**Kick-off: remotely driven two-arm surgical robot with stereo camera**

An integrator equips telesurgery research labs and wants a portable robot to put at the operating table. The surgeon sits elsewhere, and hand motion is scaled down by up to ten. We expect to sell ten a year.

**The work**
- Each arm places its tool at any angle and opens and closes it. Both tools work in one wound, with the elbows kept clear of each other.
- Each tool carries 1.3 kg anywhere in its reach, which is at least 430 mm ahead of the shoulder.
- With the wrist straight and the tool shut, the last 120 mm of each arm is no thicker than 25 mm.
- Free play at the tool tips: 0.5 mm at most.
- The forces that the tools meet are sensed, so that the console can return them.
- Stereo picture and sound, aimed remotely from level to 35° down.

**At the table**
- 15 kg at most, without controller. No wider than 370 mm over the shoulders with the arms ahead, and no higher than 230 mm at any camera angle, so that the assistant can see and reach past.
- It gets splashed and wiped. No cables outside.
- The assistant changes the tool tips at the table; the tips are autoclaved.
- After a stop or power failure the arms stay where they are, and one person can draw each out by hand.

**Fixed by the site**
- Four M6 bolts on 175 × 100 mm, in a 25 mm grid.
- The integrator's controller holds all amplifiers. It gives 48 V for main drives, 24 V for small drives and brakes, 12 V and 5 V, and a battery-backed 24 V. Its cords end in two 69-way and one 21-way Micro-D plugs.

**Cost:** aim for 60,000 euros a robot to build, with no spending on tools that ten a year can't repay.

We have a small machine shop and assembly bench, and the usual suppliers of castings, mouldings, prints, sheet work, gears, springs, rubber, coatings, electronics and drives.

---

**What 1.3 kg at full reach asks**

The payload weighs 13 N. With the elbow at its straightest, 20°, the tips lie 487 mm ahead of the shoulder, so the payload asks 6.3 N m of the shoulder. I estimate the arm's own weight at another 4 N m. At the elbow the lever is 239 mm (3.1 N m), at the wrist 59 mm (0.77 N m) and at the jaws 43 mm (0.56 N m).

**Seven axes and a grip**

Six axes place a tool at any angle, but then the tool dictates where the elbow lies. A seventh, the roll of the upper arm, lets the elbow move aside while the tool stays put. The order is shoulder pitch, shoulder swing, upper arm roll, elbow, forearm roll, wrist pitch and jaw yaw. Each jaw has its own motor, so together they yaw and against each other they grip.

Both arms are the same arm, one turned half round about the fore-and-aft line. No piece is mirrored, and every arm piece is made at least twenty times a year instead of ten.

**A drum between the shoulders**

Both pitch motors sit in a drum of 102 mm. End to end, two units of 57 mm need 114 mm between their flanges, which makes the robot 388 mm wide. I lay them side by side, 30 mm off the axis, each tail reaching into a hole in the other's plate. The flanges are then 54 mm apart and the shoulders 328 mm wide. The drum's middle stays free for cables.

The head tilts about the drum axis on two levers. Pivoted at its own middle it would need 60 mm above and below the pivot at 40° down, and would stand 249 mm high over the drum. On the drum axis its highest corner reaches 203 mm. The cameras sit 65 mm apart and converge 371 mm ahead of the lenses.

**Large joints: one motor unit, eight times**

Play at the tips rules out planetary gearheads here. I choose a 32 mm brushless unit with a 100:1 strain wave gear, brake and absolute encoder. It gives 0.04 × 100 × 0.7 = 2.8 N m, and a last stage suits it to each joint:

- Pitch, 18:82 teeth: 12.8 N m before the mesh's loss, rated 12. It needs about 10.5, with the tips swung straight ahead at 0.50 m.
- Swing, 18:100: 15.6, rated 14.5. The payload needs at most 13 N × 0.50 m = 6.5.
- Roll, 18:62: 9.6, rated 9. The payload, at most 276 mm off the axis, needs 3.6.
- Elbow, 2:1: 5.6, rated 4.2 because its mitre gears bear no more. With the forearm's estimated 0.8 kg taken 100 mm out, which is high as three of its four motors lie mostly behind the elbow, it needs 3.9.

The tooth force on a large pinion is 2.8 N m / 5.4 mm = 520 N. Wheels and pinions are therefore case-hardened 16MnCr5, and the pinion's shaft runs in a second bearing at its far end.

Each shoulder turns on two preloaded angular contact bearings, 40 × 52 × 7, back to back. Their contact lines spread about 30 mm, so the swing's peak of 18 N m loads them with 600 N, or 750 with their preload; each carries 4 kN.

**An elbow without a motor in it**

A unit across the elbow would take the room of the forearm's motors and hang 260 g out at 263 mm. It lies in the 48 mm upper arm tube instead. Mitre gears turn the drive through a right angle, and a 1.2 mm tungsten rope takes it to the elbow. The rated pull is 4.2 N m / 17.5 mm = 240 N, the peak 340, and the rope breaks at 2.2 kN. The preload has yet to be set. The tight strand carries it plus half the pull, and the M2 turnbuckle must be checked for that sum.

**A slim tube worked by ropes**

One 16 mm motor would fill the forearm tube's 17 mm bore, and three are needed for wrist and jaws. So they sit behind, in a housing 76 × 44 mm, with a fourth for the forearm's roll. Six strands of 0.7 mm tungsten rope run down the 22 mm tube, each in its own PEEK liner, so that they don't rub when the tube rolls.

A small unit gives 0.0075 × 216 × 0.6 = 0.97 N m. After the ropes' losses, estimated at 12%, that is 1.2 N m at the wrist (rated 1.05) and 0.86 at a jaw (rated 0.75). Forearm roll is rated 1.9; the payload needs 0.74.

The ropes are set to 110 N. At a jaw's peak of 1.05 N m the tight strand carries 110 + 105 = 215 N, against 750 N at break. The 22 mm tube allows wrist pulleys of only 14 to 20 rope diameters, so the ropes are wear parts. Tube, wrist and ropes come off as one spare.

**Feeling the tissue, and changing the tips**

Strain gauges on the neck of the nose housing measure force across the tube. Force along it is read from motor currents.

Each blade slides on two pins of unlike length, so it goes on one way only, and snaps into a spring leaf. The other jaw blocks the leaf when they close. A pin pushed through the blade's flank frees it.

**Stopping, and getting out of the wound**

The four large joints of each arm have power-off brakes. A button per arm, behind the drum, feeds that arm's brakes from the battery supply while it is held. This frees the pitch too, so the arm may sink into the wound: whether gear friction holds its 4 N m, and what pull the hand then needs, must be calculated.

**Cables through the joints**

Leads pass through hollow shafts close to the joints' axes, so they mainly twist. Four cables an arm part at 5 mm round plugs, small enough to be threaded through the shoulder's bores. At the elbow the harness runs in a covered groove, rises through the pivot and drops to its board in a loop.

**Made for ten a year**

Mouldings can't repay their tools at this volume. Covers are sintered in PA12 and painted, which gives lips, snaps and screw posts free. Metal pieces are milled or turned from stock, and flat covers cut from sheet. Forearm chassis and shoulder yokes are 7075, for strength at low weight. Shoulder rings and plates, wrist links, jaws and capstans are stainless. Motors, bearings, cameras, ropes and connectors are bought.

**Putting it together**

The drum is built first, round its motors and tilt drive. Forearm, upper arm and shoulder box are built on the bench and joined, and each arm is screwed to its shoulder ring. Head and stand follow. The forearm's ropes are tensioned in plain sight before its covers go on, and later through a hatch.

**Check against the brief**

- Tool at any angle, elbows clear: axes provided; where their ranges allow every angle has still to be worked out, and the two arms' clearance in one wound is to be tested.
- Payload 1.3 kg: with the load's centre at the tips, every axis has the torque. The motors' heat in closed covers is still to be reckoned for a long hold. A sideways load also pulls on the wrist through the jaws' ropes, so one at a slant asks up to 0.98 N m of it. A rating of 0.9 would fall 0.08 short, so the wrist is rated 1.05, within the 1.2 that its unit gives. Strength along the whole arm is to be tested. With the full load pulling sideways, a jaw has 0.19 N m left, or 4 N of grip, against 17 N unloaded. Hanging lengthwise, the load needs a friction of 13 / (2 × 17) = 0.38 at the teeth, which a pull test must show.
- Reach: met, 487 mm against 430.
- Slim end: met, 22 mm over the last 139 mm, against 25 over 120.
- Play: missed. The swing's mesh has 0.024 mm at 30 mm radius, which is 0.4 mm at the tips. Pitch and roll add up to nearly 0.8 mm vertically where the load reverses, and the small gearheads add their own. Pitch, swing and roll need a sprung slice of wheel beside the 7 mm of face that bear the load, and the small drives light springs that hold their gears to one side: one degree at a jaw is already 0.75 mm. Room and torque for the springs have still to be worked out. At the elbow, the shim behind the jackshaft's mitre gear is picked at assembly for the least play at which both gears still turn freely; the play left there is to be checked.
- Force sensing: provided; resolution to be tested.
- Picture and sound: met with the arms ahead, 10° up to 40° down (asked: level to 35°), with two microphones. Looking far down, the head would strike a level arm that is swung fully inward, which the integrator's controller must prevent.
- Mass: estimated at 13.8 kg without the springs and brakes that are still to come, to be weighed with them. Stand, drum ends, and shoulder rings and plates are steel; aluminium there is the first saving.
- Width and height: met, 328 and 203 mm of 370 and 230.
- Wiping: no cables outside. The elbow rope would lie partly open between the plates, so a cover of 0.5 mm aluminium is stuck under its pocket, 0.6 mm clear of the turnbuckle and 0.5 mm of the forearm. To set the rope again, one peels it off and sticks on a new one. Splash resistance is to be tested.
- Tips: they come off for the autoclave; changing time is to be tested. The wrist also enters the wound and can only be wiped, so this is a research machine. It must be kept out of living wounds until all that enters them can be sterilised, for no sleeve seals round two jaws that part. This stays open: tube and wrist must be made fit for the autoclave, or the integrator asked whether the labs can do without living wounds.
- Stop and withdrawal: missed. The large joints have their brakes and release, to be tested, but forearm roll, wrist and jaws have no brakes and hold by gear friction only. A load can turn gears of 0.6 efficiency backward, so these motors need brakes too, freed by the same button. Behind the wrist's motor only 9 mm are left, so room for the brakes, and for their wires in the harness, has still to be worked out. Neither these brakes nor the springs against play are in the model that follows, and its release must wait for both.
- Mounting, supplies and plugs: met, with four M6 holes at 175 × 100 mm, the site's voltages, and sockets of 69, 69 and 21 ways.
- Cost: not costed, which must be done before release. Identical arms, one large motor unit and tool-free covers serve it.

Other trade-offs: with the forearm rolled half round, a strand may carry an estimated 280 N. With only 750 / 280 = 2.7 left before a break drops the tool, ropes must be changed at an interval found by a life test. The small drives must find their zero against their stops after power-up. The integrator's controller must bar this until the large joints' encoders show the arm parked clear of the wound. The integrator has yet to agree to this and to the guard between head and arms. To take off a forearm's covers, its elbow plates must come off first, and before them the rope cover, which holds the elbow rope in its pocket and is then replaced.

design.py (build123d, millimetres) builds the pieces and their assembly, and ends with product, the parts list, where each made piece names the folder of its shop programs. Its other words: bodies: what moves as one, the first standing still; joins: how the copies of a body hold; joints: a tree, each at 0 in the pose drawn; couples: gears, screws, belts and cables; followers: pushed along until they touch; cables: drawn only; order: each copy with the way it comes from, and how far; show: about six seconds of the product at work; stands: false if it is held, hung or bolted down; mounted: what a wall, door or bench holds; yearly: how many are made in a year; spec: the ratings, loads, sizes and flows of such a product; drives: what moves each axis; tools: tool points with their payload. Part 1 of 5:

FILE: design.py
"""Two-arm surgical robot with a tilting stereo head.

Both arms are the same arm, turned half round about the fore-and-aft line. Its pieces are drawn for the left one:
-y is toward the tool, +x toward the middle of the robot, +z toward the shoulder plate."""

import functools
import math
from collections import defaultdict

from build123d import *


# ---------------------------------------------------------------- skeleton
AXIS_Z = 78  # drum axis above the table
SHOULDER_X = 129  # middle of the drum to the swing axis
JACK_Y = 170  # swing axis to the elbow's jackshaft
PLATE_LENGTH, PLATE_ANGLE = 100, 22  # jackshaft to elbow, and how far the plates turn inward
WRIST_Y = 180  # elbow to wrist
JAW_Y = 16  # wrist to jaw pin
TIP_Y = 43  # jaw pin to tip
POSE = {
    "left": dict(pitch=5, swing=-18, roll=10, elbow=82, forearm=-8, wrist=-9, yaw=-9, grip=30),
    "right": dict(pitch=13, swing=-18, roll=-33, elbow=77, forearm=33, wrist=25, yaw=-19, grip=14),
}
RANGE = dict(pitch=(-60, 60), swing=(-55, 35), roll=(-90, 90), elbow=(20, 135), forearm=(-180, 180), wrist=(-75, 75), yaw=(-60, 60), grip=(0, 40), tilt=(-10, 40))
OVERRUN, SHORT_OVERRUN = 3, 1  # from the end of a range to its stop; less where the arm swings in and the head looks up

# ---------------------------------------------------------------- standard sizes
PITCH = {2: 0.4, 2.5: 0.45, 3: 0.5, 4: 0.7, 5: 0.8, 6: 1}
CLEARANCE = {2: 2.4, 2.5: 2.9, 3: 3.4, 4: 4.5, 5: 5.5, 6: 6.6}  # ISO 273
CAP_HEAD = {2: 3.8, 2.5: 4.5, 3: 5.5, 4: 7}  # ISO 4762
SUNK_HEAD = 2.24  # ISO 10642, in screw diameters
BEARING = {  # ISO 15
    "71808": (40, 52, 7), "6804": (20, 32, 7), "6805": (25, 37, 7), "6802": (15, 24, 5), "6704": (20, 27, 4), "71804": (20, 32, 7),
    "696": (6, 15, 5), "695": (5, 13, 4), "686": (6, 13, 3.5), "MR95": (5, 9, 3),
}
LEAD_IN = 0.3
SLIP = 0.04  # off the diameter of a pilot
PRESS = 0.02  # interference of a pin
GLUE_GAP = 0.02  # on the diameter, for retaining compound
BEARING_FIT = dict.fromkeys(BEARING, 0.01) | dict.fromkeys(("71808", "6704", "71804"), 0.015)  # interference of a pressed ring: k5 to m5, N7
GLUED_RINGS = ("71808", "6704", "686", "MR95")  # thin outer rings keep their clearance in an H7 seat
DOWEL, SMALL_DOWEL, STOP_PLAY = 3, 2.5, 0.4
WALL = 2.2  # covers of the arms
SEAM, LAP = 0.2, 2  # each half of a cover stops SEAM short of the parting, and the lower one laps into the upper
ROOM = 0.3  # round a sintered piece
INSERT_L = 4
BACKLASH = 0.012  # off each tooth

# Gear motors: diameter, lengths from the flange backward, pilot, shaft, flat and screw circle.
BIG = dict(d=32, gear=24, motor=18, brake=10, encoder=5, pilot=16, boss=2, shaft=6, long=15, flat=2.5, seat=4, circle=13, screw=3, holes=6, socket=17.5)
BRAKE_D, ENCODER_D = 26, 22
SMALL = dict(d=16, gear=24, motor=30, encoder=6, pilot=7, boss=1, shaft=3, long=15.5, flat=1.25, seat=3.5, circle=6, screw=2, holes=4, socket=9.5)
SMALL_SOCKET = 4
SHORT = SMALL | dict(gear=22.5, motor=16, encoder=4, long=10.5)
PINION_BEARING = BIG["long"] - BEARING["686"][2]  # the far end of each large pinion's shaft runs in a bearing of its own
BIG_MODULE, BIG_PINION, BIG_FACE = 0.6, 18, 7
SMALL_MODULE, SMALL_PINION, SMALL_FACE = 0.5, 20, 7
PITCH_TEETH, SWING_TEETH, ROLL_TEETH, TUBE_TEETH, TILT_TEETH = 82, 100, 62, 56, 124
MITRE_MODULE, MITRE_TEETH, MITRE_MOUNT, MITRE_SCREW = 1, 20, 16.5, 14  # apex to the back of the hub, and to the set screw
MITRE_HUB, MITRE_FACE = 14, 4.3

X, Y, Z = Vector(1, 0, 0), Vector(0, 1, 0), Vector(0, 0, 1)
FORWARD = Rot(X=90)  # a piece's z along the arm, toward the tool
OVER = Rot(Y=180)  # the same piece on the other face of the arm


def polar(radius, angle):
    return radius * math.cos(math.radians(angle)), radius * math.sin(math.radians(angle))


def seat(point, way=Z):
    """A place on a face, with its z pointing out of the face."""
    return Location(Plane(point, z_dir=way))


def seats(points, z, way=Z):
    return [seat((x, y, z), way) for x, y in points]


def circle_of(radius, angles, z, way=Z):
    return seats([polar(radius, angle) for angle in angles], z, way)


def round_about(radius, angles, z):
    """Places on a round face, pointing outward."""
    return [seat((*polar(radius, angle), z), (*polar(1, angle), 0)) for angle in angles]


def within(frame, places):
    return [frame * place for place in places]


def sunk(places, depth):
    return [place * Pos(Z=-depth) for place in places]


def motor_screws(motor, size, wall, angles):
    """Heads of the screws that hold a gear motor to a wall."""
    return within(motor, circle_of(size["circle"], angles, wall))


def between_teeth(teeth, *counts):
    return tuple((count + 0.5) * 360 / teeth for count in counts)


HALVES, THIRDS, QUARTERS, SIXTHS = (0, 180), (0, 120, 240), (45, 135, 225, 315), range(0, 360, 60)
SIX = (45, 90, 135, 225, 270, 315)  # leaves the way of the cables free

# ---------------------------------------------------------------- stand
BASE_W, BASE_FRONT, BASE_BACK, BASE_T = 192, -55, 60, 6
BASE_MOUNTS = [(x, y) for x in (-87.5, 87.5) for y in (-47, 53)]  # clear for M6, on the 25 mm grid of a metric breadboard
UPRIGHT_IN, UPRIGHT_OUT, UPRIGHT_Y = 34, 48, 24
FOOT_FLAT = 46  # drum axis down to the uprights
CRADLE_EDGE = 0.5  # the round on its upright edges
TRUNK_FRONT, TRUNK_BACK, TRUNK_TOP, TRUNK_WALL, TRUNK_ROOF = -18, 90, 26.5, 4, 3  # the box between the uprights
TRUNK_WINDOW, TRUNK_CORNER = (24, 14), 4.5
FOOT_X, FOOT_Y = 39, 13
FOOT_SCREWS = seats([(x, y) for x in (-FOOT_X, FOOT_X) for y in (-FOOT_Y, FOOT_Y)], 0, -Z)
SOCKET_Y, SOCKET_Z, SOCKET_BACK, SOCKET_FLANGE, SOCKET_NOSE = 53, 16, 5, 2.4, 5
MICRO_D = {  # MIL-DTL-83513, by contacts: length and height of flange, nose and body, and the distance of the jack posts
    69: dict(flange=(46, 8.9), nose=(32.6, 7.5), body=(33, 7.9), posts=38.5),
    21: dict(flange=(27.3, 7.8), nose=(16.1, 6.4), body=(17.8, 6.9), posts=22),
}
SOCKETS = {
    69: [Location(Plane((side * UPRIGHT_IN, SOCKET_Y, SOCKET_Z), x_dir=Y, z_dir=side * X)) for side in (-1, 1)],  # an arm on each side
    21: [Location(Plane((0, TRUNK_BACK, SOCKET_Z), x_dir=X, z_dir=Y))],  # the head
}
INLINE_D, INLINE_L, INLINE_Y = 5, 16, 16  # the plugs at which the cables of arms and head part from their sockets; each half is 9 long
INLINE = dict(forearm=(9, 9.5, 6), elbow=(9, 18, 1), swing=(17.5, 9.5, -4), roll=(17.5, 18, -8))  # x, z, and the place along the socket
BUTTON_D, BUTTON_PITCH, BUTTON_THREAD, BUTTON_BACK, BUTTON_TAB, BUTTON_TABS = 12, 0.75, 8, 11, 4, 5  # a brake release for each arm, behind the drum
BUTTON_HEAD, BUTTON_HEAD_T, BUTTON_CAP, BUTTON_CAP_T, BUTTON_TRAVEL, BUTTON_NUT_T = 14, 1.5, 9, 2.5, 1.5, 3
BUTTONS = {side: Pos(way * 15, 76, TRUNK_TOP) for side, way in (("left", -1), ("right", 1))}

# ---------------------------------------------------------------- drum: z runs outward from the middle, x up
DRUM_D, DRUM_BORE, DRUM_END = 102, 96, 38
SLOT_IN, SLOT_OUT, SLOT_ANGLES = 15, 30, (-24, 150)
SLOT_SHUT, SLOT_LEDGE, SLOT_COVER_T = 60, 1.5, 1.4  # the struts sweep the slots as far as SLOT_SHUT
CABLE_SLOT, CABLE_ANGLES, UNDER_ANGLES = 3.5, (-26, 36), (160, 200)
FOOT_NOTCH = 38  # in the drum cover over each upright, so that its flats end bluntly
HATCH_ANGLES, HATCH_HALF, HATCH_SCREW = (216, 300), 26, 10
MOTOR_PLATE_D, MOTOR_PLATE_IN, MOTOR_PLATE_OUT = 90, 27, 30.5
HOUSING_OUT, HOUSING_BOSS = 44.5, 60
PITCH_BEARINGS, SHAFT_SHORT = (42.5, 51.5), 0.2
SHAFT_BORE, SHAFT_FLANGE, SHAFT_END, SHAFT_CIRCLE = 28, 43, 62, 17
PITCH_CENTRES, PITCH_ANGLE = BIG_MODULE * (PITCH_TEETH + BIG_PINION) / 2, 130
PITCH_MOTOR = Pos(*polar(PITCH_CENTRES, PITCH_ANGLE), MOTOR_PLATE_IN) * Rot(Z=205)
TIE_R, TIE_D, TIE_ANGLES, PLATE_ANGLES, TIE_SINK = 40, 8, (85, 275), (0, 180), 5.5
STOP_R, STOP_ANGLES, STOP_PIN, STOP_PIN_L, PAD_D, PAD_T = 38, (45, 225), 4, 10, 7, 3
STUB_BORE, STUB_SHOULDER, CHEEK_IN, CHEEK_OUT, TILT_BEARING = 12, 17.5, 19.5, 26.5, 21.5
TILT_CENTRES, TILT_ANGLE = SMALL_MODULE * (TILT_TEETH + SMALL_PINION) / 2, -40
TILT_BACKLASH = 0.06  # off each tooth of the sector, as only screws locate the motor's mount; the head's weight takes it up
MOUNT_IN, MOUNT_WALL = 16, 3
TILT_MOTOR = Pos(*polar(TILT_CENTRES, TILT_ANGLE), MOUNT_IN) * Rot(Z=230)
MOUNT_R, MOUNT_ANGLES, MOUNT_SPAN, MOUNT_FOOT = 40.5, (-59, -70), (-76, -23), -55
TILT_HUB, TILT_SPAN = 27, between_teeth(TILT_TEETH, -32, -9)
TILT_PIN_R, TILT_PIN_ANGLE, TILT_STOPS = 22, -27, (RANGE["tilt"][0] - SHORT_OVERRUN, RANGE["tilt"][1] + OVERRUN)
STRUT_FOOT, STRUT_W, STRUT_LAP, STRUT_TOE, STRUT_HOLES, LAP_HOLES = 27, 18, 4, 14, (-8, 4), (17, 23)
STRUT_X = (CHEEK_IN + CHEEK_OUT) / 2

# ---------------------------------------------------------------- head: measured from the drum axis
HEAD_W, HEAD_BOTTOM, HEAD_TOP, HEAD_FRONT, HEAD_WALL = 168, 56.5, 114, -66, 2.5
HEAD_BACK = 52
HEAD_CHAMFER, HEAD_WAIST, HEAD_TUCK = 12, 75, 16
LENS_Z, LENS_SPACING, LENS_RIM, TOE_IN = 85, 65, 44, 5
WINDOW_W, WINDOW_H, WINDOW_LIP = 133, 50, 1.5
NECK_W, NECK_D = 66, 80
BEZEL_DEPTH, BEZEL_LIP_AT, DISH_DEPTH, DISH_FLOOR = 11, 2.5, 9, (100, 14)
HEAD_POSTS, POST_D, POST_FOOT = [(x, y) for x in (-62, 62) for y in (-42, 38)], 8.5, 66
DECK_Z, DECK_T = HEAD_BOTTOM + HEAD_WALL, 4
DECK_PLAN = [(64, -28), (64, 22), (32, 22), (32, 48)]
SHELL_SCREWS = seats([(x, y) for x in (-48, 48) for y in (-22, 16)], HEAD_BOTTOM, -Z)
STRUT_SCREWS = seats([(x, y) for x in (-STRUT_X, STRUT_X) for y in STRUT_HOLES], DECK_Z + DECK_T)
BARREL_D, BARREL_L, CAMERA_W, CAMERA_L = 35, 42, 36, 42
CAMERAS = [Pos(side * LENS_SPACING / 2, HEAD_FRONT, LENS_Z) * Rot(Z=-side * TOE_IN) for side in (-1, 1)]
LENS_GLASS, LENS_STEP = 22, 7
C_MOUNT, C_MOUNT_L, C_MOUNT_PITCH = 25.4, 4, 25.4 / 32  # C mount, 1 inch x 32
CAMERA_HOLES, CAMERA_PLUG = [(0, 52), (0, 74)], -12
CRADLE_HOLES, CRADLE_RAIL = [(-22, 63), (22, 63)], 2
CRADLE_FLOOR = DECK_Z + DECK_T - LENS_Z
HEAD_BOARD, HEAD_BOARD_Y, HEAD_BOARD_HOLES, SPACER_H = (60, 24), 35, [(-15, 8), (15, 8)], 5
BOARD_T, BOARD_HOLE = 1.6, 2.7
HEAD_PLUGS = {"J1": (0, -8, 270), "J2": (-26, -5, 180), "J3": (26, -5, 0), "J4": (-26, 6, 180), "J5": (26, 6, 0)}  # and the way that each faces
HEAD_CABLE_Y, GROMMET_HOLE, GROMMET_D, GROMMET_T = 9, 6, 9, 1.5
GRILLES = [seat((side * (HEAD_W - HEAD_CHAMFER) / 2, HEAD_FRONT + HEAD_CHAMFER / 2, 97), (side, -1, 0)) for side in (-1, 1)]
GRILLE_PITCH, GRILLE_HOLE, MIC_D, MIC_H, MIC_AT = 2.8, 1.6, 6, 2.7, 3

# ---------------------------------------------------------------- shoulder: ring in the drum's frame, the rest from the swing axis
RING_IN, RING_EDGE, RING_OUT, RING_FACE, RING_BORE = 45, 56, 68, 82, 25.5
RING_COVER_D, RING_COVER_FLAT, SHEET_T = 74, 35, 1
RING_COVER_SCREWS, RING_SINK = circle_of(31, (60, 120, 240, 300), RING_OUT), 3.2
CHANNEL_W, CHANNEL_TOP = 13, 45.5
BRACKET_Z, BRACKET_TOP, BRACKET_W, BRACKET_IN, BRACKET_OUT = 38, 48, 62, 50, 35
BRACKET_CORNER, BRACKET_EDGE, BRACKET_SINK = 16, 3, 4.5
BRACKET_HOLES = [(55.5, -19.5), (55.5, 19.5), (62.5, -12.5), (62.5, 12.5)]  # from the middle of the drum
BRACKET_DOWELS = [(54, -26.5), (54, 26.5)]
CHANNEL_COVER, CHANNEL_COVER_X, CHANNEL_COVER_T = (20, 28), 43, 2
CHANNEL_SCREWS = seats([(CHANNEL_COVER_X, -10), (CHANNEL_COVER_X, 10)], BRACKET_Z, -Z)
CAP_SECTION = [(28, 48), (26, 54), (18, 63)]
CAP_SCREWS, CAP_FOOT = [polar(20, 110), polar(20, 180)], 4
SPINDLE_FLANGE, SPINDLE_Z, SPINDLE_TOP, SPINDLE_END, SPINDLE_BORE, SPINDLE_CIRCLE = 36, 36, 41.5, 9, 14, 14
SPINDLE_NOTCH, SWING_BEARINGS, NUT_THREAD, NUT_D, NUT_FLATS, NUT_T = 39, (14, 28), 20, 28, 26, 4
SWING_CENTRES, SWING_ANGLE = BIG_MODULE * (SWING_TEETH + BIG_PINION) / 2, 20
SWING_DECK, SWING_DECK_TOP, SWING_BOSS = 22.5, 26, 38
SWING_MOTOR = Pos(*polar(SWING_CENTRES, SWING_ANGLE), SWING_DECK) * Rot(Z=140)
PINION_CAP_TOP, PINION_CAP_BOSS, PINION_CAP_ANGLES = 31, 16.4, (180, 240, 300)
SECTOR_SPAN, SECTOR_Z, SECTOR_IN, SECTOR_OUT = between_teeth(SWING_TEETH, -12, 17), SWING_DECK + BIG["seat"], 20, 26.8
SECTOR_R, SECTOR_SCREWS, SECTOR_DOWELS = (SECTOR_IN + SECTOR_OUT) / 2, (-24, 25, 43), (-34.5, 56)
LUG_R, LUG_ARC, LUG_TOP = 28, 18, 31
YOKE_DECK = [(43, -5), (50.5, 3), (50.5, 22), (30, 41), (6, 41), (-23.5, 20)]
BOX_TOP, BOX_BOTTOM = 37, -43
BOX_PLAN = [(54, -26), (54, 24), (26, 50), (-26.5, 50), (-26.5, -38), (-20, -50.5)]
BOSS_WAIST, BOSS_END, BOSS_BLEND = 67, 74, 4
BOX_TOP_SCREWS, BOX_OPENING = [(38, -13), (12, 35.5)], 63
BOX_SIDE_SCREWS = [seat((54, -10, -4), X), seat((14, 50, -4), Y)]
BOX_FLOOR_SCREW = (17, -26)
# The roll drive, looking back along the arm: x inward, y up, z toward the tool.
BLOCK_BACK, BLOCK_FLOOR, BLOCK_FACE, BLOCK_X, BLOCK_BOTTOM = 19.5, 23, 31, (-23.5, 23), -40
ROLL_CENTRES, ROLL_ANGLE = BIG_MODULE * (ROLL_TEETH + BIG_PINION) / 2, 255
ROLL_MOTOR = Pos(*polar(ROLL_CENTRES, ROLL_ANGLE), BLOCK_BACK) * Rot(Z=ROLL_ANGLE - 180)
ROLL_FLANGE, ROLL_FLANGE_SIDE, ROLL_FLANGE_TOP, ROLL_HOUSING_D, ROLL_BEARINGS = 36, 14.5, 27.5, 43, (35, 66)
ROLL_SCREWS, ROLL_DOWELS = [(-18, 20.5), (10.5, 23.3), (10, -24.5)], [(-20.5, 12.5), (10.5, -35)]
ROLL_BORE, ROLL_CIRCLE, ROLL_HUB = 12, 9.25, 28
ROLL_PIN_R, STOP_GROOVE, STOP_PIN_IN = 14.5, 2.3, 6  # a stop pin of 8 mm stands 2 mm in its groove

# ---------------------------------------------------------------- upper arm: z along it from the swing axis
ARM_D, ARM_BORE, ARM_START, ARM_END = 48, 43, 75.5, 153.5
CUP_BORE, CUP_FLOOR, CUP_SLOT, CUP_SLOT_FROM, CUP_END, CUP_SCREWS, ARM_SINK = 35, 78, 9, 82, 112, 107, 0.2
FLANGE_START, FLANGE_SCREWS, FLANGE_ANGLES, FLANGE_CIRCLE, FLANGE_PILOT, FLANGE_FACE = 138, 147, (0, 90, 180), 18.9, 34, 155
ELBOW_MOTOR = Pos(Z=ARM_END - 4) * Rot(Z=90)
HARNESS_R, HARNESS_SLOT, HARNESS_ROOF = 19, INLINE_D + 0.5, -16.8
HARNESS_CEILING, HARNESS_COVER_W, HARNESS_COVER_Y, HARNESS_COVER_T, GUIDE_SLOT = 28.3, 20, (-89.5, -13), 1.5, 4.5
FORK_GAP, FORK_W, FORK_T, FORK_START, FORK_CEILING = 23, 42, 6.5, 5, 27.5  # the plates' inner faces lie FORK_GAP from the middle
FORK_TAIL, FORK_EDGE = (9, 13), 2
FORK_SCREWS = [(x, y) for x in (-16, 16) for y in (-1, -9)]
HARNESS_SCREWS = seats([(x, y) for x in (-6.5, 6.5) for y in (-78, -24)], FORK_GAP, -Z)
FLARE_D, FLARE_L, SWEEP_R = 70, 19, 86
GEAR_ROOM, CARTRIDGE_FLANGE, CARTRIDGE_SEAT, JACK_FOOT, JACK_BEARING = 23, 26, 21.5, -16, 17
ELBOW_ROPE, ROPE_Z, JACK_PULLEY, ELBOW_PULLEY, PULLEY_TOP = 1.2, 25.2, 17.5, 35, 27.2
BALL_HOLE, BALL_ANGLE, TURNBUCKLE_D, TURNBUCKLE_L, TURNBUCKLE_AT = 2.6, 200, 3.2, 22, 44
JACK_RIM, JACK_LANE, JACK_ANCHOR_R, JACK_ANCHORS, KEYHOLE_SLOT = 20.6, 1.4, 5.8, (82, -48), 1.5
ROPE_COVER_W, ROPE_COVER_END, ROPE_COVER_T = 41, -74, 0.5  # it ends where the forearm always lies under the rope
PIVOT_BORE, PIVOT_SLOT, PIVOT_CAP, PIVOT_CAP_T, PIVOT_SCREWS = 8, 6.3, 33, 2.5, [(-5.75, 0), (5.75, 0)]

# ---------------------------------------------------------------- forearm: from the elbow
FORE_W, FORE_T, FORE_TAIL, FORE_KNEE, FORE_TAPER = 76, 44, 85, -10, 11.6
NOSE_CURVE = [(45, 28), (29, 63), (15.6, 90)]  # radius and distance from the elbow
COLLAR_D, COLLAR_FLARE, COLLAR_END, NOSE_SPIGOT, SPIGOT_END = 28, 96, 100, 24.8, 98.9
BARB, BARB_AT, TONGUE_W, TONGUE_SLIT, TONGUE_ANGLE = 0.6, 97.5, 6, 0.8, 62
COLLAR_MOUTH = (1.2, 3)  # how far it opens, and over what length
COLLAR_WAY = {"left": [(0, -12, 2.5), (-4, -30, 3.5)], "right": [(-0.5, -11, -7), (-6, -30, -4)]}  # from the tube's end, over wrist and jaw hubs as they stand
DECK_IN, DECK_OUT, DECK_X, HUB_D, ELBOW_BEARING = 16, 19.5, (-27, 22), 36, 17
DECK_TAIL = [(DECK_X[1], 17), (9, 26), (4, 26), (DECK_X[0], -4)]
FRONT_WALL, CHAMBER_FLOOR, CHASSIS_FACE, CHAMBER_D = 40, 43, 57, 30
DRUM_CIRCLE, ELBOW_PIN_ANGLE = 14.75, 270 + PLATE_ANGLE - sum(RANGE["elbow"]) / 2
COVER_SCREWS = [(17, 14.5), (7, 21.5)]
TAIL_SCREW = seat((0, FORE_TAIL, -4), Y)
SIDE_HATCH, SIDE_HATCH_Y = (28, 24), -16
# The rope drive: three motors side by side, whose six strands turn over idlers into the tube.
ROPE, ROPE_PULLEY = 0.7, 10
CAPSTANS = {"wrist": (12.5, 11, 0, 90), "yaw": (27, -6, 8.4, 165), "grip": (27, -6, -8.4, 195)}  # the middle of the motor's flange, and the way of its socket
ROPE_MOTORS = {name: Pos(x, y, z) * FORWARD * Rot(Z=turn) for name, (x, y, z, turn) in CAPSTANS.items()}
WALL_T, CAPSTAN_BEARING, CAPSTAN_FLANGE, ROPE_PLANE, CLAMP_START, CLAMP_END, END_BEARING = 5, 6, 13.3, 14.8, 16.3, 21.7, 22  # from the motor's flange
CAPSTAN_D, CAPSTAN_STUB, CLAMP_D, CLAMP_SLIT, CLAMP_SCREW, CAPSTAN_ROOM = 14, 6, 15, 0.6, (4.5, 3.2), 16.8
ANCHOR_BALL, ANCHOR_SLOT, ANCHOR_BACK, ANCHOR_IN = 2.1, 1, 2.5, 1.5  # a keyhole: the ball lies so far back from the slot's mouth, and so far in the flange
PACK_X, WALL_BACK, WALL_FRONT = (3, 35.3), CAPSTANS["wrist"][1] - WALL_T, CAPSTANS["yaw"][1] - WALL_T
CARRIER_FRONT, COMB_X, COMB_Y, COMB_ARM, CHEEK_X, CHEEK_Y = WALL_FRONT - WALL_T, (-4.5, 10.5), (-32, -5.3), 2.7, 18.3, CAPSTANS["yaw"][1] - END_BEARING
KEY_SLOT, KEY_SLOT_DEEP, KEY_ROOM = 7.4, 4, (10, 11)
TIE_BOLTS, PACK_DOWELS, BRIDGE_BOLTS = ([(x, -z), (x, z)] for x, z in ((6, 12.5), (16.5, 13.2), (14.5, 4)))
PACK_SCREWS = [(-1, -22.3), (7.8, -29.4)]
PACK_ROOM = 0.2  # only the bearing carrier seats between the decks; the plates that it carries stand so far off each
IDLER_T, IDLER_RIM, IDLER_SLOT, IDLER_Z, IDLER_PIN_L, IDLER_ROOM = 4, 10.8, 4.1, 4.4, 28, 0.3
IDLER_X = dict(wrist=-0.9, jaws=5, lift=13.6)  # the last two bring each jaw's outer strand in beside its inner one
STRAND_Y = {name: y - ROPE_PLANE for name, (_, y, _, _) in CAPSTANS.items()}
IDLER_PINS = dict(wrist=(IDLER_X["wrist"], STRAND_Y["wrist"] - ROPE_PULLEY / 2), jaws=(IDLER_X["jaws"], STRAND_Y["yaw"] - ROPE_PULLEY / 2))
JAW_LEVELS = IDLER_Z - IDLER_T / 4, IDLER_Z + IDLER_T / 4
LIFT_Z = JAW_LEVELS[1] + ROPE_PULLEY / 2
TUBE_CENTRES = SMALL_MODULE * (TUBE_TEETH + SMALL_PINION) / 2
TUBE_MOTOR = Pos(-TUBE_CENTRES, 0, FRONT_WALL) * Rot(Z=90)
NOSE_SCREWS, NOSE_FLANGE, TUBE_BEARINGS = [(x, y) for x in (-15.5, 15.5) for y in (-13.5, 13.5)], 62, (CHASSIS_FACE, 72.5)
NOSE_D, NOSE_FLANGE_D, NOSE_FLATS, NOSE_NECK, NOSE_NECK_END = 36, 50, 38, 28, 69.5
GAUGE_W, GAUGE_T, GAUGE_HOLE, GAUGE_R, GAUGE_ANGLE = 5.5, 0.2, 2.4, 17, 240
TUBE_D, TUBE_BORE, TUBE_START, TUBE_FLATS, TUBE_HUB = 22, 17, 45.5, 19, 26
DOG_ARC, STOP_RING, STOP_RING_Z, STOP_RING_T, STOP_RING_PIN = 20, (20.4, 29.6), CHAMBER_FLOOR + 0.1, 2, 13.6
STOP_RING_TRAVEL = RANGE["forearm"][1] + OVERRUN - 180 + DOG_ARC
SLOT_W, SLOT_BACK, FORK_END, FORK_BLEND = 12, 10.5, 7, 28
FORK_ROOM, FORK_ROOM_H, FORK_LIPS = 14.7, 14.8, 3  # the wrist's idlers lie in a pocket behind the slot's lips, which end FORK_LIPS before its axis
# The gland that shuts the tube behind the wrist
SEAL_FRONT, SEAL_PLATE_T, SEAL_T, SEAL_GAP, SEAL_KEY, SEAL_SPIGOT, GUIDE_T = WRIST_Y - SLOT_BACK + 0.2, 2.5, 2, 1.7, 1, 4, 5
SEAL_SCREWS, STRAND_HOLE, GUIDE_FRONT = [(-4.5, 0), (4.5, 0)], 1.2, SEAL_FRONT - SEAL_PLATE_T - SEAL_GAP
SEAL_WINDOW, SEAL_EYE, SEAL_CORNER = 11, 4, 0.5
JUNCTION_BOARD, JUNCTION_AT, JUNCTION_HOLES = (32, 46), (-0.5, 57, -16.8), [(12, -19), (-12, 19.5)]
JUNCTION_PLUGS = {"J1": (-3.5, -13, 270), "J2": (-0.5, -4, 90), "J3": (-0.5, 13, 90), "J4": (-0.5, 4.5, 90), "J5": (-10.5, 4.5, 90), "J6": (-10.5, -4, 90)}

# ---------------------------------------------------------------- wrist and tool
WRIST_PIN, WRIST_SLEEVE, WRIST_BUSH, WRIST_PULLEY, WRIST_IDLER, WRIST_IDLER_T = 3, 5, 7, 14, 11, 2.25
GUARD_D, GUARD_T = 15.2, 0.25
LINK_R, LINK_WEB, LINK_DRUMS, LINK_NECK, LINK_THROAT, LINK_T, LINK_NOSE = 8.6, 2, 5, 10, 9.2, 5.2, 4
WRIST_STOP, JAW_STOP = RANGE["wrist"][1] + OVERRUN, RANGE["yaw"][1] + RANGE["grip"][1] / 2 + OVERRUN
WRIST_LUG, WRIST_LUG_R = (2.4, 4), 7.2  # on the seal plate; it ends so far behind the wrist's axis
GUARD_AT = LINK_DRUMS / 2 + 0.03  # the stack has 0.14 of end play in the fork
WRIST_IDLERS = [GUARD_AT + GUARD_T + count * WRIST_IDLER_T for count in (0.5, 1.5)]
JAW_PIN, JAW_BUSH, JAW_BUSH_L, JAW_PULLEY, JAW_RIM, JAW_ANCHOR, BARREL_HOLE = 3, 4.5, 2, 10, 11.2, (4.7, 262), 2.1
JAW_W, JAW_H, JAW_HEEL, JAW_ROOT, JAW_RISER, JAW_NECK, JAW_END = 4.7, 8.8, 4.2, 6.4, 9.5, 1, 13
JAW_PLAY, JAW_LANE, JAW_FLANGE, JAW_TOP, JAW_EDGE, LANE_CUTTER, LANE_ARC = 0.05, 0.75, 0.3, 7.6, 0.7, 6, (60, 254)
JAW_LEAVES = dict(closing=(WRIST_IDLER / 2 + JAW_PLAY, JAW_TOP), opening=(JAW_PLAY - WRIST_IDLER / 2, -LINK_T / 2 - JAW_PLAY))  # each from the face beside its lane
JAW_LANES = {kind: face + math.copysign(JAW_FLANGE + JAW_LANE / 2, far - face) for kind, (face, far) in JAW_LEAVES.items()}
BLADE_CURVE = [(5.5, JAW_END), (4, 28), (1.6, TIP_Y)]  # radius and distance from the jaw pin
TOOTH_PITCH, TOOTH_DEPTH, TOOTH_COUNT, NEEDLE_GROOVE = 0.6, 0.25, 24, 0.4
TOOL_PINS, TOOL_PIN_X, TOOL_PIN_IN = [(12, -1.7), (8, 1.7)], 2.65, 4  # length and z: unlike, so that a blade goes on one way only.
CATCH_T, CATCH_W, CATCH_ROOT, CATCH_TIP, CATCH_FLOOR, CATCH_ROOM = 0.5, 5, 4.5, 21, 0.6, 0.1  # the leaf lies sunk in the jaw's inner face
CATCH_PAD, CATCH_RELIEF = 7.5, 0.3  # it is welded to a pad that ends so far from the jaw pin, and is free from there on
BLADE_LUG, BLADE_LUG_W, BLADE_LUG_H, LUG_RAMP, RELEASE_HOLE, RELEASE_AT = (16.2, 19), 2, 0.5, 30, 1.2, (-20.1, 1.2)

# ---------------------------------------------------------------- cables and ropes
LEAD, SMALL_LEAD, MIC_LEAD, HARNESS, HEAD_CABLE = 2.5, 1.6, 0.8, 3.5, 4
LINER_WALL, WHEEL_RIM = 0.35, 2.5
LANES = dict(elbow=-4.25, forearm=-1.25, swing=1.75, roll=4.25)  # side by side through the shoulder
# The upper and the lower strand of each rope. The jaws close by opposite strands, so that gripping doesn't load the wrist.
STRANDS = dict(wrist=("wrist", "wrist"), yaw=("closing", "opening"), grip=("opening", "closing"))
WALK = 0.5  # a strand comes onto its wrist idler so far from the middle, and leaves it as far on the other side, next to the line of its jaw's lane
ROPE_LANES = dict(  # across the wrist, coming and leaving, and the pulley's radius
    wrist=(*[(LINK_WEB + LINK_DRUMS) / 4] * 2, WRIST_PULLEY / 2),
    closing=(WRIST_IDLERS[0] - WALK, WRIST_IDLERS[0] + WALK, WRIST_IDLER / 2),
    opening=(WRIST_IDLERS[1] + WALK, WRIST_IDLERS[1] - WALK, WRIST_IDLER / 2),
)
ROPE_GUIDES = dict(wrist=(1.75, 6.8), closing=(3.5, 5.5), opening=(5.9, 3.9))  # across and above the tube's axis
ROPE_LINER, LINER_START, LINER_MIDDLE = 1.6, 48, 105
LINER_BOWS = {("wrist", 1): (0.6, 0, 1), ("yaw", 1): (-0.6, 0, -1)}  # these two lean on each other


# ---------------------------------------------------------------- sketches and features that many pieces share
def half_section(*points, edge=LEAD_IN, blend=None):
    """Half section (radius, height) of a turned piece, counter-clockwise; its square outside corners are chamfered, and "blend" rounds one corner."""
    corners = []
    for before, here, after in zip(points[-1:] + points[:-1], points, points[1:] + points[:1]):
        back, on = Vector(before) - Vector(here), Vector(after) - Vector(here)
        if edge and here[0] > 0 and abs(back.dot(on)) < 1e-6 and on.cross(back).Z > 0 and min(back.length, on.length) > 2.5 * edge:
            corners += [Vector(here) + back.normalized() * edge, Vector(here) + on.normalized() * edge]
        else:
            corners.append(Vector(here))
    with BuildSketch(Plane.XZ) as section:
        Polygon(*corners, align=None)
        if blend:
            fillet(corners_near(section, blend[0]), blend[1])
    return section.sketch


def tube_section(bore, d, low, high, edge=LEAD_IN):
    return half_section((bore / 2, low), (d / 2, low), (d / 2, high), (bore / 2, high), edge=edge)


@functools.cache
def cutter(*points):
    with BuildPart() as tool:
        revolve(half_section((0, points[0][1]), *points, (0, points[-1][1]), edge=0), Axis.Z)
    return tool.part


def cut(places, *points):
    """A round hole at each place; points are (radius, height) from the bottom up."""
    with Locations(*places):
        add(cutter(*points), mode=Mode.SUBTRACT)


def drill(places, d, depth, above=0):
    cut(places, (d / 2, -depth), (d / 2, above))


def bore(places, d, depth):
    """A seat with its lead-in."""
    cut(places, (d / 2, -depth), (d / 2, -LEAD_IN), (d / 2 + LEAD_IN, 0))


def tap(places, size, depth):
    """A blind thread, drilled two and a half pitches deeper."""
    core = (size - PITCH[size]) / 2
    cut(places, (core, -depth - 2.5 * PITCH[size]), (core, -depth), (size / 2, -depth), (size / 2, 0))


def countersink(places, size, depth):
    head, hole = SUNK_HEAD * size / 2, CLEARANCE[size] / 2
    cut(places, (hole, -depth), (hole, hole - head), (head + 0.3, 0.3))


def counterbore(places, size, deep, depth):
    head, hole = CAP_HEAD[size] / 2 + 0.25, CLEARANCE[size] / 2
    cut(places, (hole, -depth), (hole, -deep), (head, -deep), (head, 0))


def journal_r(name):
    return (BEARING[name][0] + BEARING_FIT[name]) / 2


def housing_r(name):
    return (BEARING[name][1] + (GLUE_GAP if name in GLUED_RINGS else -BEARING_FIT[name])) / 2


def pinion_seat(motor):
    """The seat of the bearing on the far end of a large pinion's shaft."""
    mouth, (_, outside, width) = motor * seat((0, 0, PINION_BEARING), -Z), BEARING["686"]
    bore([mouth], 2 * housing_r("686"), width)
    drill([mouth], outside - 2, width + 0.3)


def stop_groove(radius, middle, reach, z):
    """The arc in which a stop pin runs "reach" degrees each way."""
    reach -= math.degrees(STOP_PLAY / 2 / radius)
    with BuildSketch(Plane.XY.offset(z)) as groove:
        SlotArc(Edge.make_three_point_arc(*(polar(radius, middle + turn) for turn in (-reach, 0, reach))), DOWEL + STOP_PLAY)
    return groove.sketch


def bearing_pair(name, starts):
    """Two seats that open away from each other, and the land between them."""
    _, outside, width = BEARING[name]
    bore([seat((0, 0, starts[0]), -Z), seat((0, 0, starts[1] + width))], 2 * housing_r(name), width)
    drill([seat((0, 0, starts[1]))], outside - 3, starts[1] - starts[0] - width)


def flank(module, teeth, backlash=BACKLASH):
    """Radius and half angle of an involute tooth at its root, its base, its middle and its tip."""
    pitch, pressure = module * teeth / 2, math.radians(20)
    base, root, tip = pitch * math.cos(pressure), pitch - 1.25 * module, pitch + module

    def half(radius):
        roll = math.acos(min(base / radius, 1))
        return math.degrees((math.pi * module / 2 - backlash) / (2 * pitch) + math.tan(pressure) - pressure - math.tan(roll) + roll)

    low = max(base, root)
    return [(r, half(r)) for r in (root, low, (low + tip) / 2, tip)]


def gear_outline(module, teeth, z, backlash=BACKLASH):
    """A spur gear with a tooth on +x."""
    root, low, middle, tip = flank(module, teeth, backlash)
    step, edges = 360 / teeth, []
    for turn in (k * step for k in range(teeth)):
        for side in (-1, 1):
            edges.append(Edge.make_three_point_arc(*(polar(r, turn + side * half) for r, half in (low, middle, tip))))
            if low[0] > root[0]:
                edges.append(Edge.make_line(*(polar(r, turn + side * half) for r, half in (root, low))))
        edges.append(Edge.make_line(polar(tip[0], turn - tip[1]), polar(tip[0], turn + tip[1])))
        edges.append(Edge.make_line(polar(root[0], turn + root[1]), polar(root[0], turn + step - root[1])))
    with BuildSketch(Plane.XY.offset(z)) as outline:
        make_face(edges)
    return outline.sketch


def tip_radius(module, teeth):
    return module * (teeth + 2) / 2


def fan(inner, outer, angles, z=0):
    """Part of a ring, between two angles."""
    first, last = angles
    with BuildSketch(Plane.XY.offset(z)) as part:
        with BuildLine():
            for radius in (inner, outer):
                ThreePointArc(polar(radius, first), polar(radius, (first + last) / 2), polar(radius, last))
            for angle in angles:
                Line(polar(inner, angle), polar(outer, angle))
        make_face()
    return part.sketch


def belt_outline(first, second, plane=Plane.XY):
    """Two circles (x, y, radius) and the tangents between them."""
    (x0, y0, r0), (x1, y1, r1) = first, second
    along = math.degrees(math.atan2(y1 - y0, x1 - x0))
    spread = math.degrees(math.acos((r0 - r1) / math.hypot(x1 - x0, y1 - y0)))
    ends = [[Vector(x, y) + Vector(polar(r, along + turn)) for turn in (spread, middle, -spread)] for (x, y, r), middle in ((first, 180), (second, 0))]
    with BuildSketch(plane) as outline:
        with BuildLine():
            for end in ends:
                ThreePointArc(*end)
            for k in (0, 2):
                Line(ends[0][k], ends[1][k])
        make_face()
    return outline.sketch


def slab(xs, ys, zs, radius=0, mode=Mode.ADD):
    """A block between two values of x, y and z, its upright edges rounded."""
    with BuildSketch(Plane.XY.offset(min(zs))) as plan:
        with Locations((sum(xs) / 2, sum(ys) / 2)):
            Rectangle(abs(xs[1] - xs[0]), abs(ys[1] - ys[0]))
        if radius:
            fillet(plan.vertices(), radius)
    extrude(plan.sketch, abs(zs[1] - zs[0]), mode=mode)


def post(places, d, height, mode=Mode.ADD):
    with Locations(*places):
        Cylinder(d / 2, height, align=(Align.CENTER, Align.CENTER, Align.MIN), mode=mode)


def both(size):
    return -size, size


def corners_near(sketch, *points):
    return [sketch.vertices().sort_by_distance((*point, 0))[0] for point in points]


def hole_for(places, size, depth):
    drill(places, CLEARANCE[size], depth)


def motor_mount(motor, size, wall, angles):
    """The pilot hole and the countersinks for a gear motor behind a wall."""
    bore([motor * seat((0, 0, 0), -Z)], size["pilot"], wall)
    countersink(motor_screws(motor, size, wall, angles), size["screw"], wall)


def flat_shaft(size, play):
    """Section of a gear motor's shaft."""
    with BuildSketch() as section:
        Circle((size["shaft"] - play) / 2)
        with Locations((size["flat"] - play / 2, 0)):
            Rectangle(size["shaft"], size["shaft"], align=(Align.MIN, Align.CENTER), mode=Mode.SUBTRACT)
    return section.sketch


def oval(width, height, plane):
    with BuildSketch(plane) as outline:
        SlotOverall(width, height)
    return outline.sketch


FAR = both(200)


# ---------------------------------------------------------------- outer bodies of the covers
@functools.cache
def head_body(inset):
    half, cheek = HEAD_W / 2 - inset, 0.4 * inset
    rows = [  # y, half width, how far top and bottom draw in, how far the underside tucks in
        (HEAD_FRONT + inset, half - HEAD_CHAMFER + inset - cheek, 1, 4),
        (HEAD_FRONT + HEAD_CHAMFER + cheek, half, 0, HEAD_TUCK),
        (HEAD_BACK - HEAD_CHAMFER - cheek, half, 0, HEAD_TUCK),
        (HEAD_BACK - inset, half - HEAD_CHAMFER + inset - cheek, 0, 4),
    ]
    with BuildPart() as body:
        for y, width, draw, tuck in rows:
            top, bottom = HEAD_TOP - inset - draw, HEAD_BOTTOM + inset + draw
            with BuildSketch(Plane.XZ.offset(-y)) as section:
                side = [(width - tuck + inset - cheek, bottom), (width, HEAD_WAIST + cheek), (width, top)]
                Polygon(*side, *[(-x, z) for x, z in reversed(side)], align=None)
                for (x, z), radius in zip(side, (7, 20, 8)):
                    fillet(corners_near(section, (x, z), (-x, z)), radius - inset)
        loft(ruled=True)
    return body.part


def fairing_section(y, centre, radius, lobe):
    """The shoulder boss: a circle that a lobe (x, z, radius) draws out toward the drum."""
    points = []
    for angle in range(0, 360, 12):
        way = Vector(polar(1, angle))
        reach = [(Vector(centre, 0), radius), (Vector(lobe[:2]), lobe[2])]
        weights = [math.exp((middle.dot(way) + r - radius) / 2) for middle, r in reach]
        points.append(sum(((middle + way * r) * w for (middle, r), w in zip(reach, weights)), Vector()) / sum(weights))
    with BuildSketch(Plane.XZ.offset(y)) as section:
        with BuildLine():
            add(Edge.make_spline(points, periodic=True, parameters=list(range(len(points) + 1))))
        make_face()
    return section.sketch


@functools.cache
def box_body(inset):
    with BuildPart() as body:
        with BuildSketch(Plane.XY.offset(BOX_BOTTOM + inset)):
            Polygon(*BOX_PLAN, align=None)
            if inset:
                offset(amount=-inset, kind=Kind.INTERSECTION)
        extrude(amount=BOX_TOP - BOX_BOTTOM - 2 * inset)
        if not inset:
            fillet(body.edges(), 2.5)
            rim = ARM_D / 2 + 0.3
            waist = fairing_section(BOSS_WAIST, 0, rim, (0, 0, rim))
            loft([fairing_section(27, 5, 30, (28, 11, 12)), fairing_section(48, 2.5, 27.5, (21, 9, 12)), waist])
            fillet([edge for edge in body.faces().filter_by(GeomType.BSPLINE).edges() if edge.bounding_box().min.Y > 1 - BOSS_WAIST], BOSS_BLEND)
            extrude(waist, BOSS_END - BOSS_WAIST, dir=-Y)
    return body.part


@functools.cache
def forearm_body(inset):
    half = FORE_W / 2
    with BuildPart() as body:
        with BuildSketch() as plan:
            reach = FORE_TAIL + 5
            Polygon((half, -COLLAR_END), (half, reach), (-half + (reach - FORE_KNEE) * math.tan(math.radians(FORE_TAPER)), reach), (-half, FORE_KNEE), (-half, -COLLAR_END), align=None)
            add(fan(FORE_TAIL, 2 * FORE_TAIL, (30, 150)), mode=Mode.SUBTRACT)
            if inset:
                offset(amount=-inset, kind=Kind.INTERSECTION)
        extrude(amount=FORE_T / 2 - inset, both=True)
        with BuildSketch() as nose:
            with BuildLine():
                curve = [(r - 1.1 * inset, -y) for r, y in NOSE_CURVE]
                ThreePointArc(*curve)
                Polyline(curve[-1], (0, curve[-1][1]), (0, reach), (curve[0][0], reach), curve[0])
            make_face()
        revolve(axis=Axis.Y, mode=Mode.INTERSECT)
        if not inset:
            fillet([edge for edge in body.edges() if edge.center().Y > 2 - NOSE_CURVE[-1][1] and abs(edge.center().Z) > FORE_T / 2 - 0.1 or edge.center().Y > FORE_TAIL - 15], 2.5)
    return body.part


def beyond(body, z, keep):
    with BuildPart() as half:
        add(body)
        split(bisect_by=Plane.XY.offset(z), keep=keep)
    return half.part


def upper_half(body, wall, z=0):
    """The shell above the parting, with its rebate."""
    add(beyond(body(0), z + SEAM, Keep.TOP))
    add(beyond(body(wall / 2 - 0.1), z + LAP + SEAM, Keep.BOTTOM), mode=Mode.SUBTRACT)
    add(body(wall), mode=Mode.SUBTRACT)


def lower_half(body, wall, z=0):
    """The shell below the parting, with its lip."""
    add(beyond(body(0), z - SEAM, Keep.BOTTOM))
    add(beyond(body(wall / 2 + 0.1), z + LAP, Keep.BOTTOM))
    add(body(wall), mode=Mode.SUBTRACT)


def screw_tab(place):
    """A tab with an insert that hangs from the upper cover behind the lower cover's wall."""
    with Locations(Location(Plane(place.position, x_dir=Z, z_dir=place.z_axis.direction))):
        with Locations((-4, 0, -WALL - 0.1)):
            Box(16, 8, 5, align=(Align.MIN, Align.CENTER, Align.MAX))
        with Locations((4 + LAP + 2 * SEAM, 0, -WALL / 2)):
            Box(8 - LAP - 2 * SEAM, 8, WALL, align=(Align.MIN, Align.CENTER, Align.MAX))
    drill(sunk([place], WALL + 0.1), 3.5, 5)


# ---------------------------------------------------------------- stand
def make_base_plate():
    with BuildPart() as plate:
        with BuildSketch() as plan:
            side = [(BASE_W / 2, BASE_FRONT), (BASE_W / 2, BASE_BACK), (UPRIGHT_IN, BASE_BACK), (UPRIGHT_IN, TRUNK_BACK)]
            Polygon(*side, *[(-x, y) for x, y in reversed(side)], align=None)
            fillet(plan.vertices().filter_by(lambda corner: abs(corner.X) > UPRIGHT_OUT), 2)
            fillet(corners_near(plan, *[(x, BASE_BACK) for x in both(UPRIGHT_IN)]), 8.5)
        extrude(amount=BASE_T)
        countersink(FOOT_SCREWS, 5, BASE_T)
        hole_for(seats(BASE_MOUNTS, BASE_T), 6, BASE_T)
    return plate.part


def jack_posts(contacts, z=0):
    return seats([(x, 0) for x in both(MICRO_D[contacts]["posts"] / 2)], z)

def make_cradle():
    """Two uprights, and between them the box in which the cables rise from the sockets."""
    top = AXIS_Z - FOOT_FLAT
    with BuildPart() as cradle:
        with BuildSketch(Plane.XY.offset(BASE_T)) as plan:
            side = [(UPRIGHT_IN, TRUNK_FRONT), (UPRIGHT_IN, -UPRIGHT_Y), (UPRIGHT_OUT, -UPRIGHT_Y), (UPRIGHT_OUT, UPRIGHT_Y), (UPRIGHT_IN, UPRIGHT_Y), (UPRIGHT_IN, TRUNK_BACK)]
            Polygon(*side, *[(-x, y) for x, y in reversed(side)], align=None)
            inside = [(UPRIGHT_IN, TRUNK_FRONT), (UPRIGHT_IN, UPRIGHT_Y)]
            for x, y in side:
                fillet(corners_near(plan, (x, y), (-x, y)), 4.2 if (x, y) in inside else CRADLE_EDGE)
        extrude(amount=TRUNK_TOP - BASE_T)
        for way in (-1, 1):  # the pads on which the end housings stand
            slab((way * UPRIGHT_IN, way * HOUSING_OUT), both(UPRIGHT_Y), (TRUNK_TOP, top), CRADLE_EDGE)
        slab(both(UPRIGHT_IN - TRUNK_WALL), (TRUNK_FRONT + TRUNK_WALL, TRUNK_BACK - TRUNK_WALL), (BASE_T, TRUNK_TOP - TRUNK_ROOF), TRUNK_CORNER, Mode.SUBTRACT)
        slab(both(TRUNK_WINDOW[0]), both(TRUNK_WINDOW[1]), (BASE_T, TRUNK_TOP), TRUNK_CORNER, Mode.SUBTRACT)
        hole_for(sunk(FOOT_SCREWS, BASE_T), 5, top - BASE_T)
        drill(BUTTONS.values(), BUTTON_D + 0.2, TRUNK_ROOF)
        for contacts, places in SOCKETS.items():
            with BuildSketch(*places) as openings:
                RectangleRounded(*(size + 0.4 for size in MICRO_D[contacts]["body"]), 1.6)
            extrude(openings.sketch, -TRUNK_WALL, mode=Mode.SUBTRACT)
            for place in places:
                drill(within(place, jack_posts(contacts)), 2, TRUNK_WALL + 1)
    return cradle.part


# ---------------------------------------------------------------- drum
TIE_SCREWS = circle_of(TIE_R, TIE_ANGLES + PLATE_ANGLES, HOUSING_OUT)
PITCH_PAD = RING_IN + PAD_T  # where the stop pins end
HATCH_SCREWS = [place for z in both(HATCH_SCREW) for place in round_about(DRUM_D / 2 - SEAM, TIE_ANGLES[1:], z)]
MOUNT_SCREWS = circle_of(MOUNT_R, MOUNT_ANGLES, MOTOR_PLATE_OUT)
TILT_PIN = seat((*polar(TILT_PIN_R, TILT_PIN_ANGLE), MOTOR_PLATE_OUT))


def make_end_housing():
    """Carries the two bearings of a shoulder and encloses its gears. Only its rim is seen."""
    seat_r, width = housing_r("71808"), BEARING["71808"][2]
    inner, outer = PITCH_BEARINGS
    chamber, rim = seat_r + 0.5, MOTOR_PLATE_OUT - 1
    with BuildPart() as housing:
        revolve(half_section(
            (chamber, MOTOR_PLATE_OUT), (MOTOR_PLATE_D / 2, MOTOR_PLATE_OUT), (MOTOR_PLATE_D / 2, rim), (DRUM_BORE / 2, rim), (DRUM_BORE / 2, DRUM_END),
            (DRUM_D / 2, DRUM_END), (DRUM_D / 2, HOUSING_OUT), (HOUSING_BOSS / 2, HOUSING_OUT), (HOUSING_BOSS / 2, outer + width), (seat_r, outer + width),
            (seat_r, outer), (seat_r - 1.5, outer), (seat_r - 1.5, inner + width), (seat_r, inner + width), (seat_r, inner), (chamber, inner - 0.5),
        ), Axis.Z)
        drill([PITCH_MOTOR * seat((0, 0, PINION_BEARING))], 14, MOTOR_PLATE_IN + PINION_BEARING - MOTOR_PLATE_OUT)
        pinion_seat(PITCH_MOTOR)
        slab((-DRUM_D, -FOOT_FLAT), FAR, FAR, mode=Mode.SUBTRACT)
        tap([seat((-FOOT_FLAT, y, FOOT_X), -X) for y in both(FOOT_Y)], 5, 9)
        counterbore(TIE_SCREWS, 4, TIE_SINK, HOUSING_OUT - MOTOR_PLATE_OUT)
        drill(circle_of(STOP_R, STOP_ANGLES, HOUSING_OUT), STOP_PIN - PRESS, HOUSING_OUT - PITCH_PAD + STOP_PIN_L)
    return housing.part


def make_motor_plate():
    """Holds one pitch motor; the head tilts on its hollow stub"""
    stub, thick = journal_r("6802"), MOTOR_PLATE_OUT - MOTOR_PLATE_IN
    rim = (MOTOR_PLATE_D - SLIP) / 2
    with BuildPart() as plate:
        revolve(half_section(
            (STUB_BORE / 2, TILT_BEARING), (stub, TILT_BEARING), (stub, CHEEK_OUT), (STUB_SHOULDER / 2, CHEEK_OUT), (STUB_SHOULDER / 2, MOTOR_PLATE_IN),
            (rim, MOTOR_PLATE_IN), (rim, MOTOR_PLATE_OUT), (STUB_BORE / 2, MOTOR_PLATE_OUT),
        ), Axis.Z)
        motor_mount(PITCH_MOTOR, BIG, thick, THIRDS)
        drill(circle_of(PITCH_CENTRES, [-PITCH_ANGLE], MOTOR_PLATE_OUT), ENCODER_D + 1, thick)  # for the other motor's end
        hole_for(circle_of(TIE_R, TIE_ANGLES, MOTOR_PLATE_OUT), 4, thick)
        drill(circle_of(TIE_R, PLATE_ANGLES, MOTOR_PLATE_OUT), 4, thick)
        countersink(MOUNT_SCREWS, 3, thick)
        drill([TILT_PIN], DOWEL - PRESS, thick)
    return plate.part


def make_tie_bar():
    with BuildPart() as bar:
        revolve(tube_section(0, TIE_D, -MOTOR_PLATE_IN, MOTOR_PLATE_IN), Axis.Z)
        tap([seat((0, 0, MOTOR_PLATE_IN)), seat((0, 0, -MOTOR_PLATE_IN), -Z)], 4, 11)
        drill([seat((TIE_D / 2, 0, z), X) for z in both(HATCH_SCREW)], 3, TIE_D)
    return bar.part


def hatch_panel(play, mode):
    """The opening in the back of the drum, with its rebate."""
    for inner, lap in ((DRUM_BORE / 2 + SEAM, 0), ((DRUM_BORE + DRUM_D) / 4 + SEAM / 2, LAP)):
        more = math.degrees((lap - play) / inner)
        extrude(fan(inner, DRUM_D / 2, (HATCH_ANGLES[0] - more, HATCH_ANGLES[1] + more)), HATCH_HALF + lap - play, both=True, mode=mode)


def make_drum_hatch():
    """Opens the way to the plugs and cables in the drum; its two saddles are screwed to the rear tie bar"""
    with BuildPart() as hatch:
        hatch_panel(ROOM, Mode.ADD)
        post(sunk(HATCH_SCREWS, DRUM_D / 2 - TIE_R - TIE_D / 2 + 0.6), TIE_D, DRUM_D / 2 - TIE_R - TIE_D / 2 - 1)
        drill(circle_of(TIE_R, TIE_ANGLES[1:], HATCH_HALF), TIE_D, 2 * HATCH_HALF)
        countersink(HATCH_SCREWS, 3, DRUM_D / 2 - TIE_R)
    return hatch.part


def make_drum_cover():
    half = DRUM_END - SEAM
    with BuildPart() as cover:
        revolve(tube_section(DRUM_BORE + 2 * SEAM, DRUM_D, -half, half), Axis.Z)
        for start in (SLOT_IN, -SLOT_OUT):
            width = SLOT_OUT - SLOT_IN
            extrude(fan(TIE_R, DRUM_D, (SLOT_ANGLES[0], SLOT_SHUT), start), width, dir=Z, mode=Mode.SUBTRACT)
            extrude(fan(TIE_R, DRUM_D, SLOT_ANGLES, start + SLOT_LEDGE), width - 2 * SLOT_LEDGE, dir=Z, mode=Mode.SUBTRACT)
            extrude(fan(DRUM_D / 2 - SLOT_COVER_T, DRUM_D, SLOT_ANGLES, start), width, dir=Z, mode=Mode.SUBTRACT)
        extrude(fan(TIE_R, DRUM_D, CABLE_ANGLES), CABLE_SLOT, both=True, mode=Mode.SUBTRACT)
        extrude(fan(TIE_R, DRUM_D, UNDER_ANGLES), TRUNK_WINDOW[0], both=True, mode=Mode.SUBTRACT)
        hatch_panel(0, Mode.SUBTRACT)
        for side in (-1, 1):
            over_upright = side * (UPRIGHT_IN - ROOM), side * DRUM_END
            slab((-DRUM_D, 0.05 - FOOT_FLAT), FAR, over_upright, mode=Mode.SUBTRACT)  # the flats sit on the uprights
            slab((-DRUM_D, 0), both(FOOT_NOTCH / 2), over_upright, mode=Mode.SUBTRACT)
    return cover.part
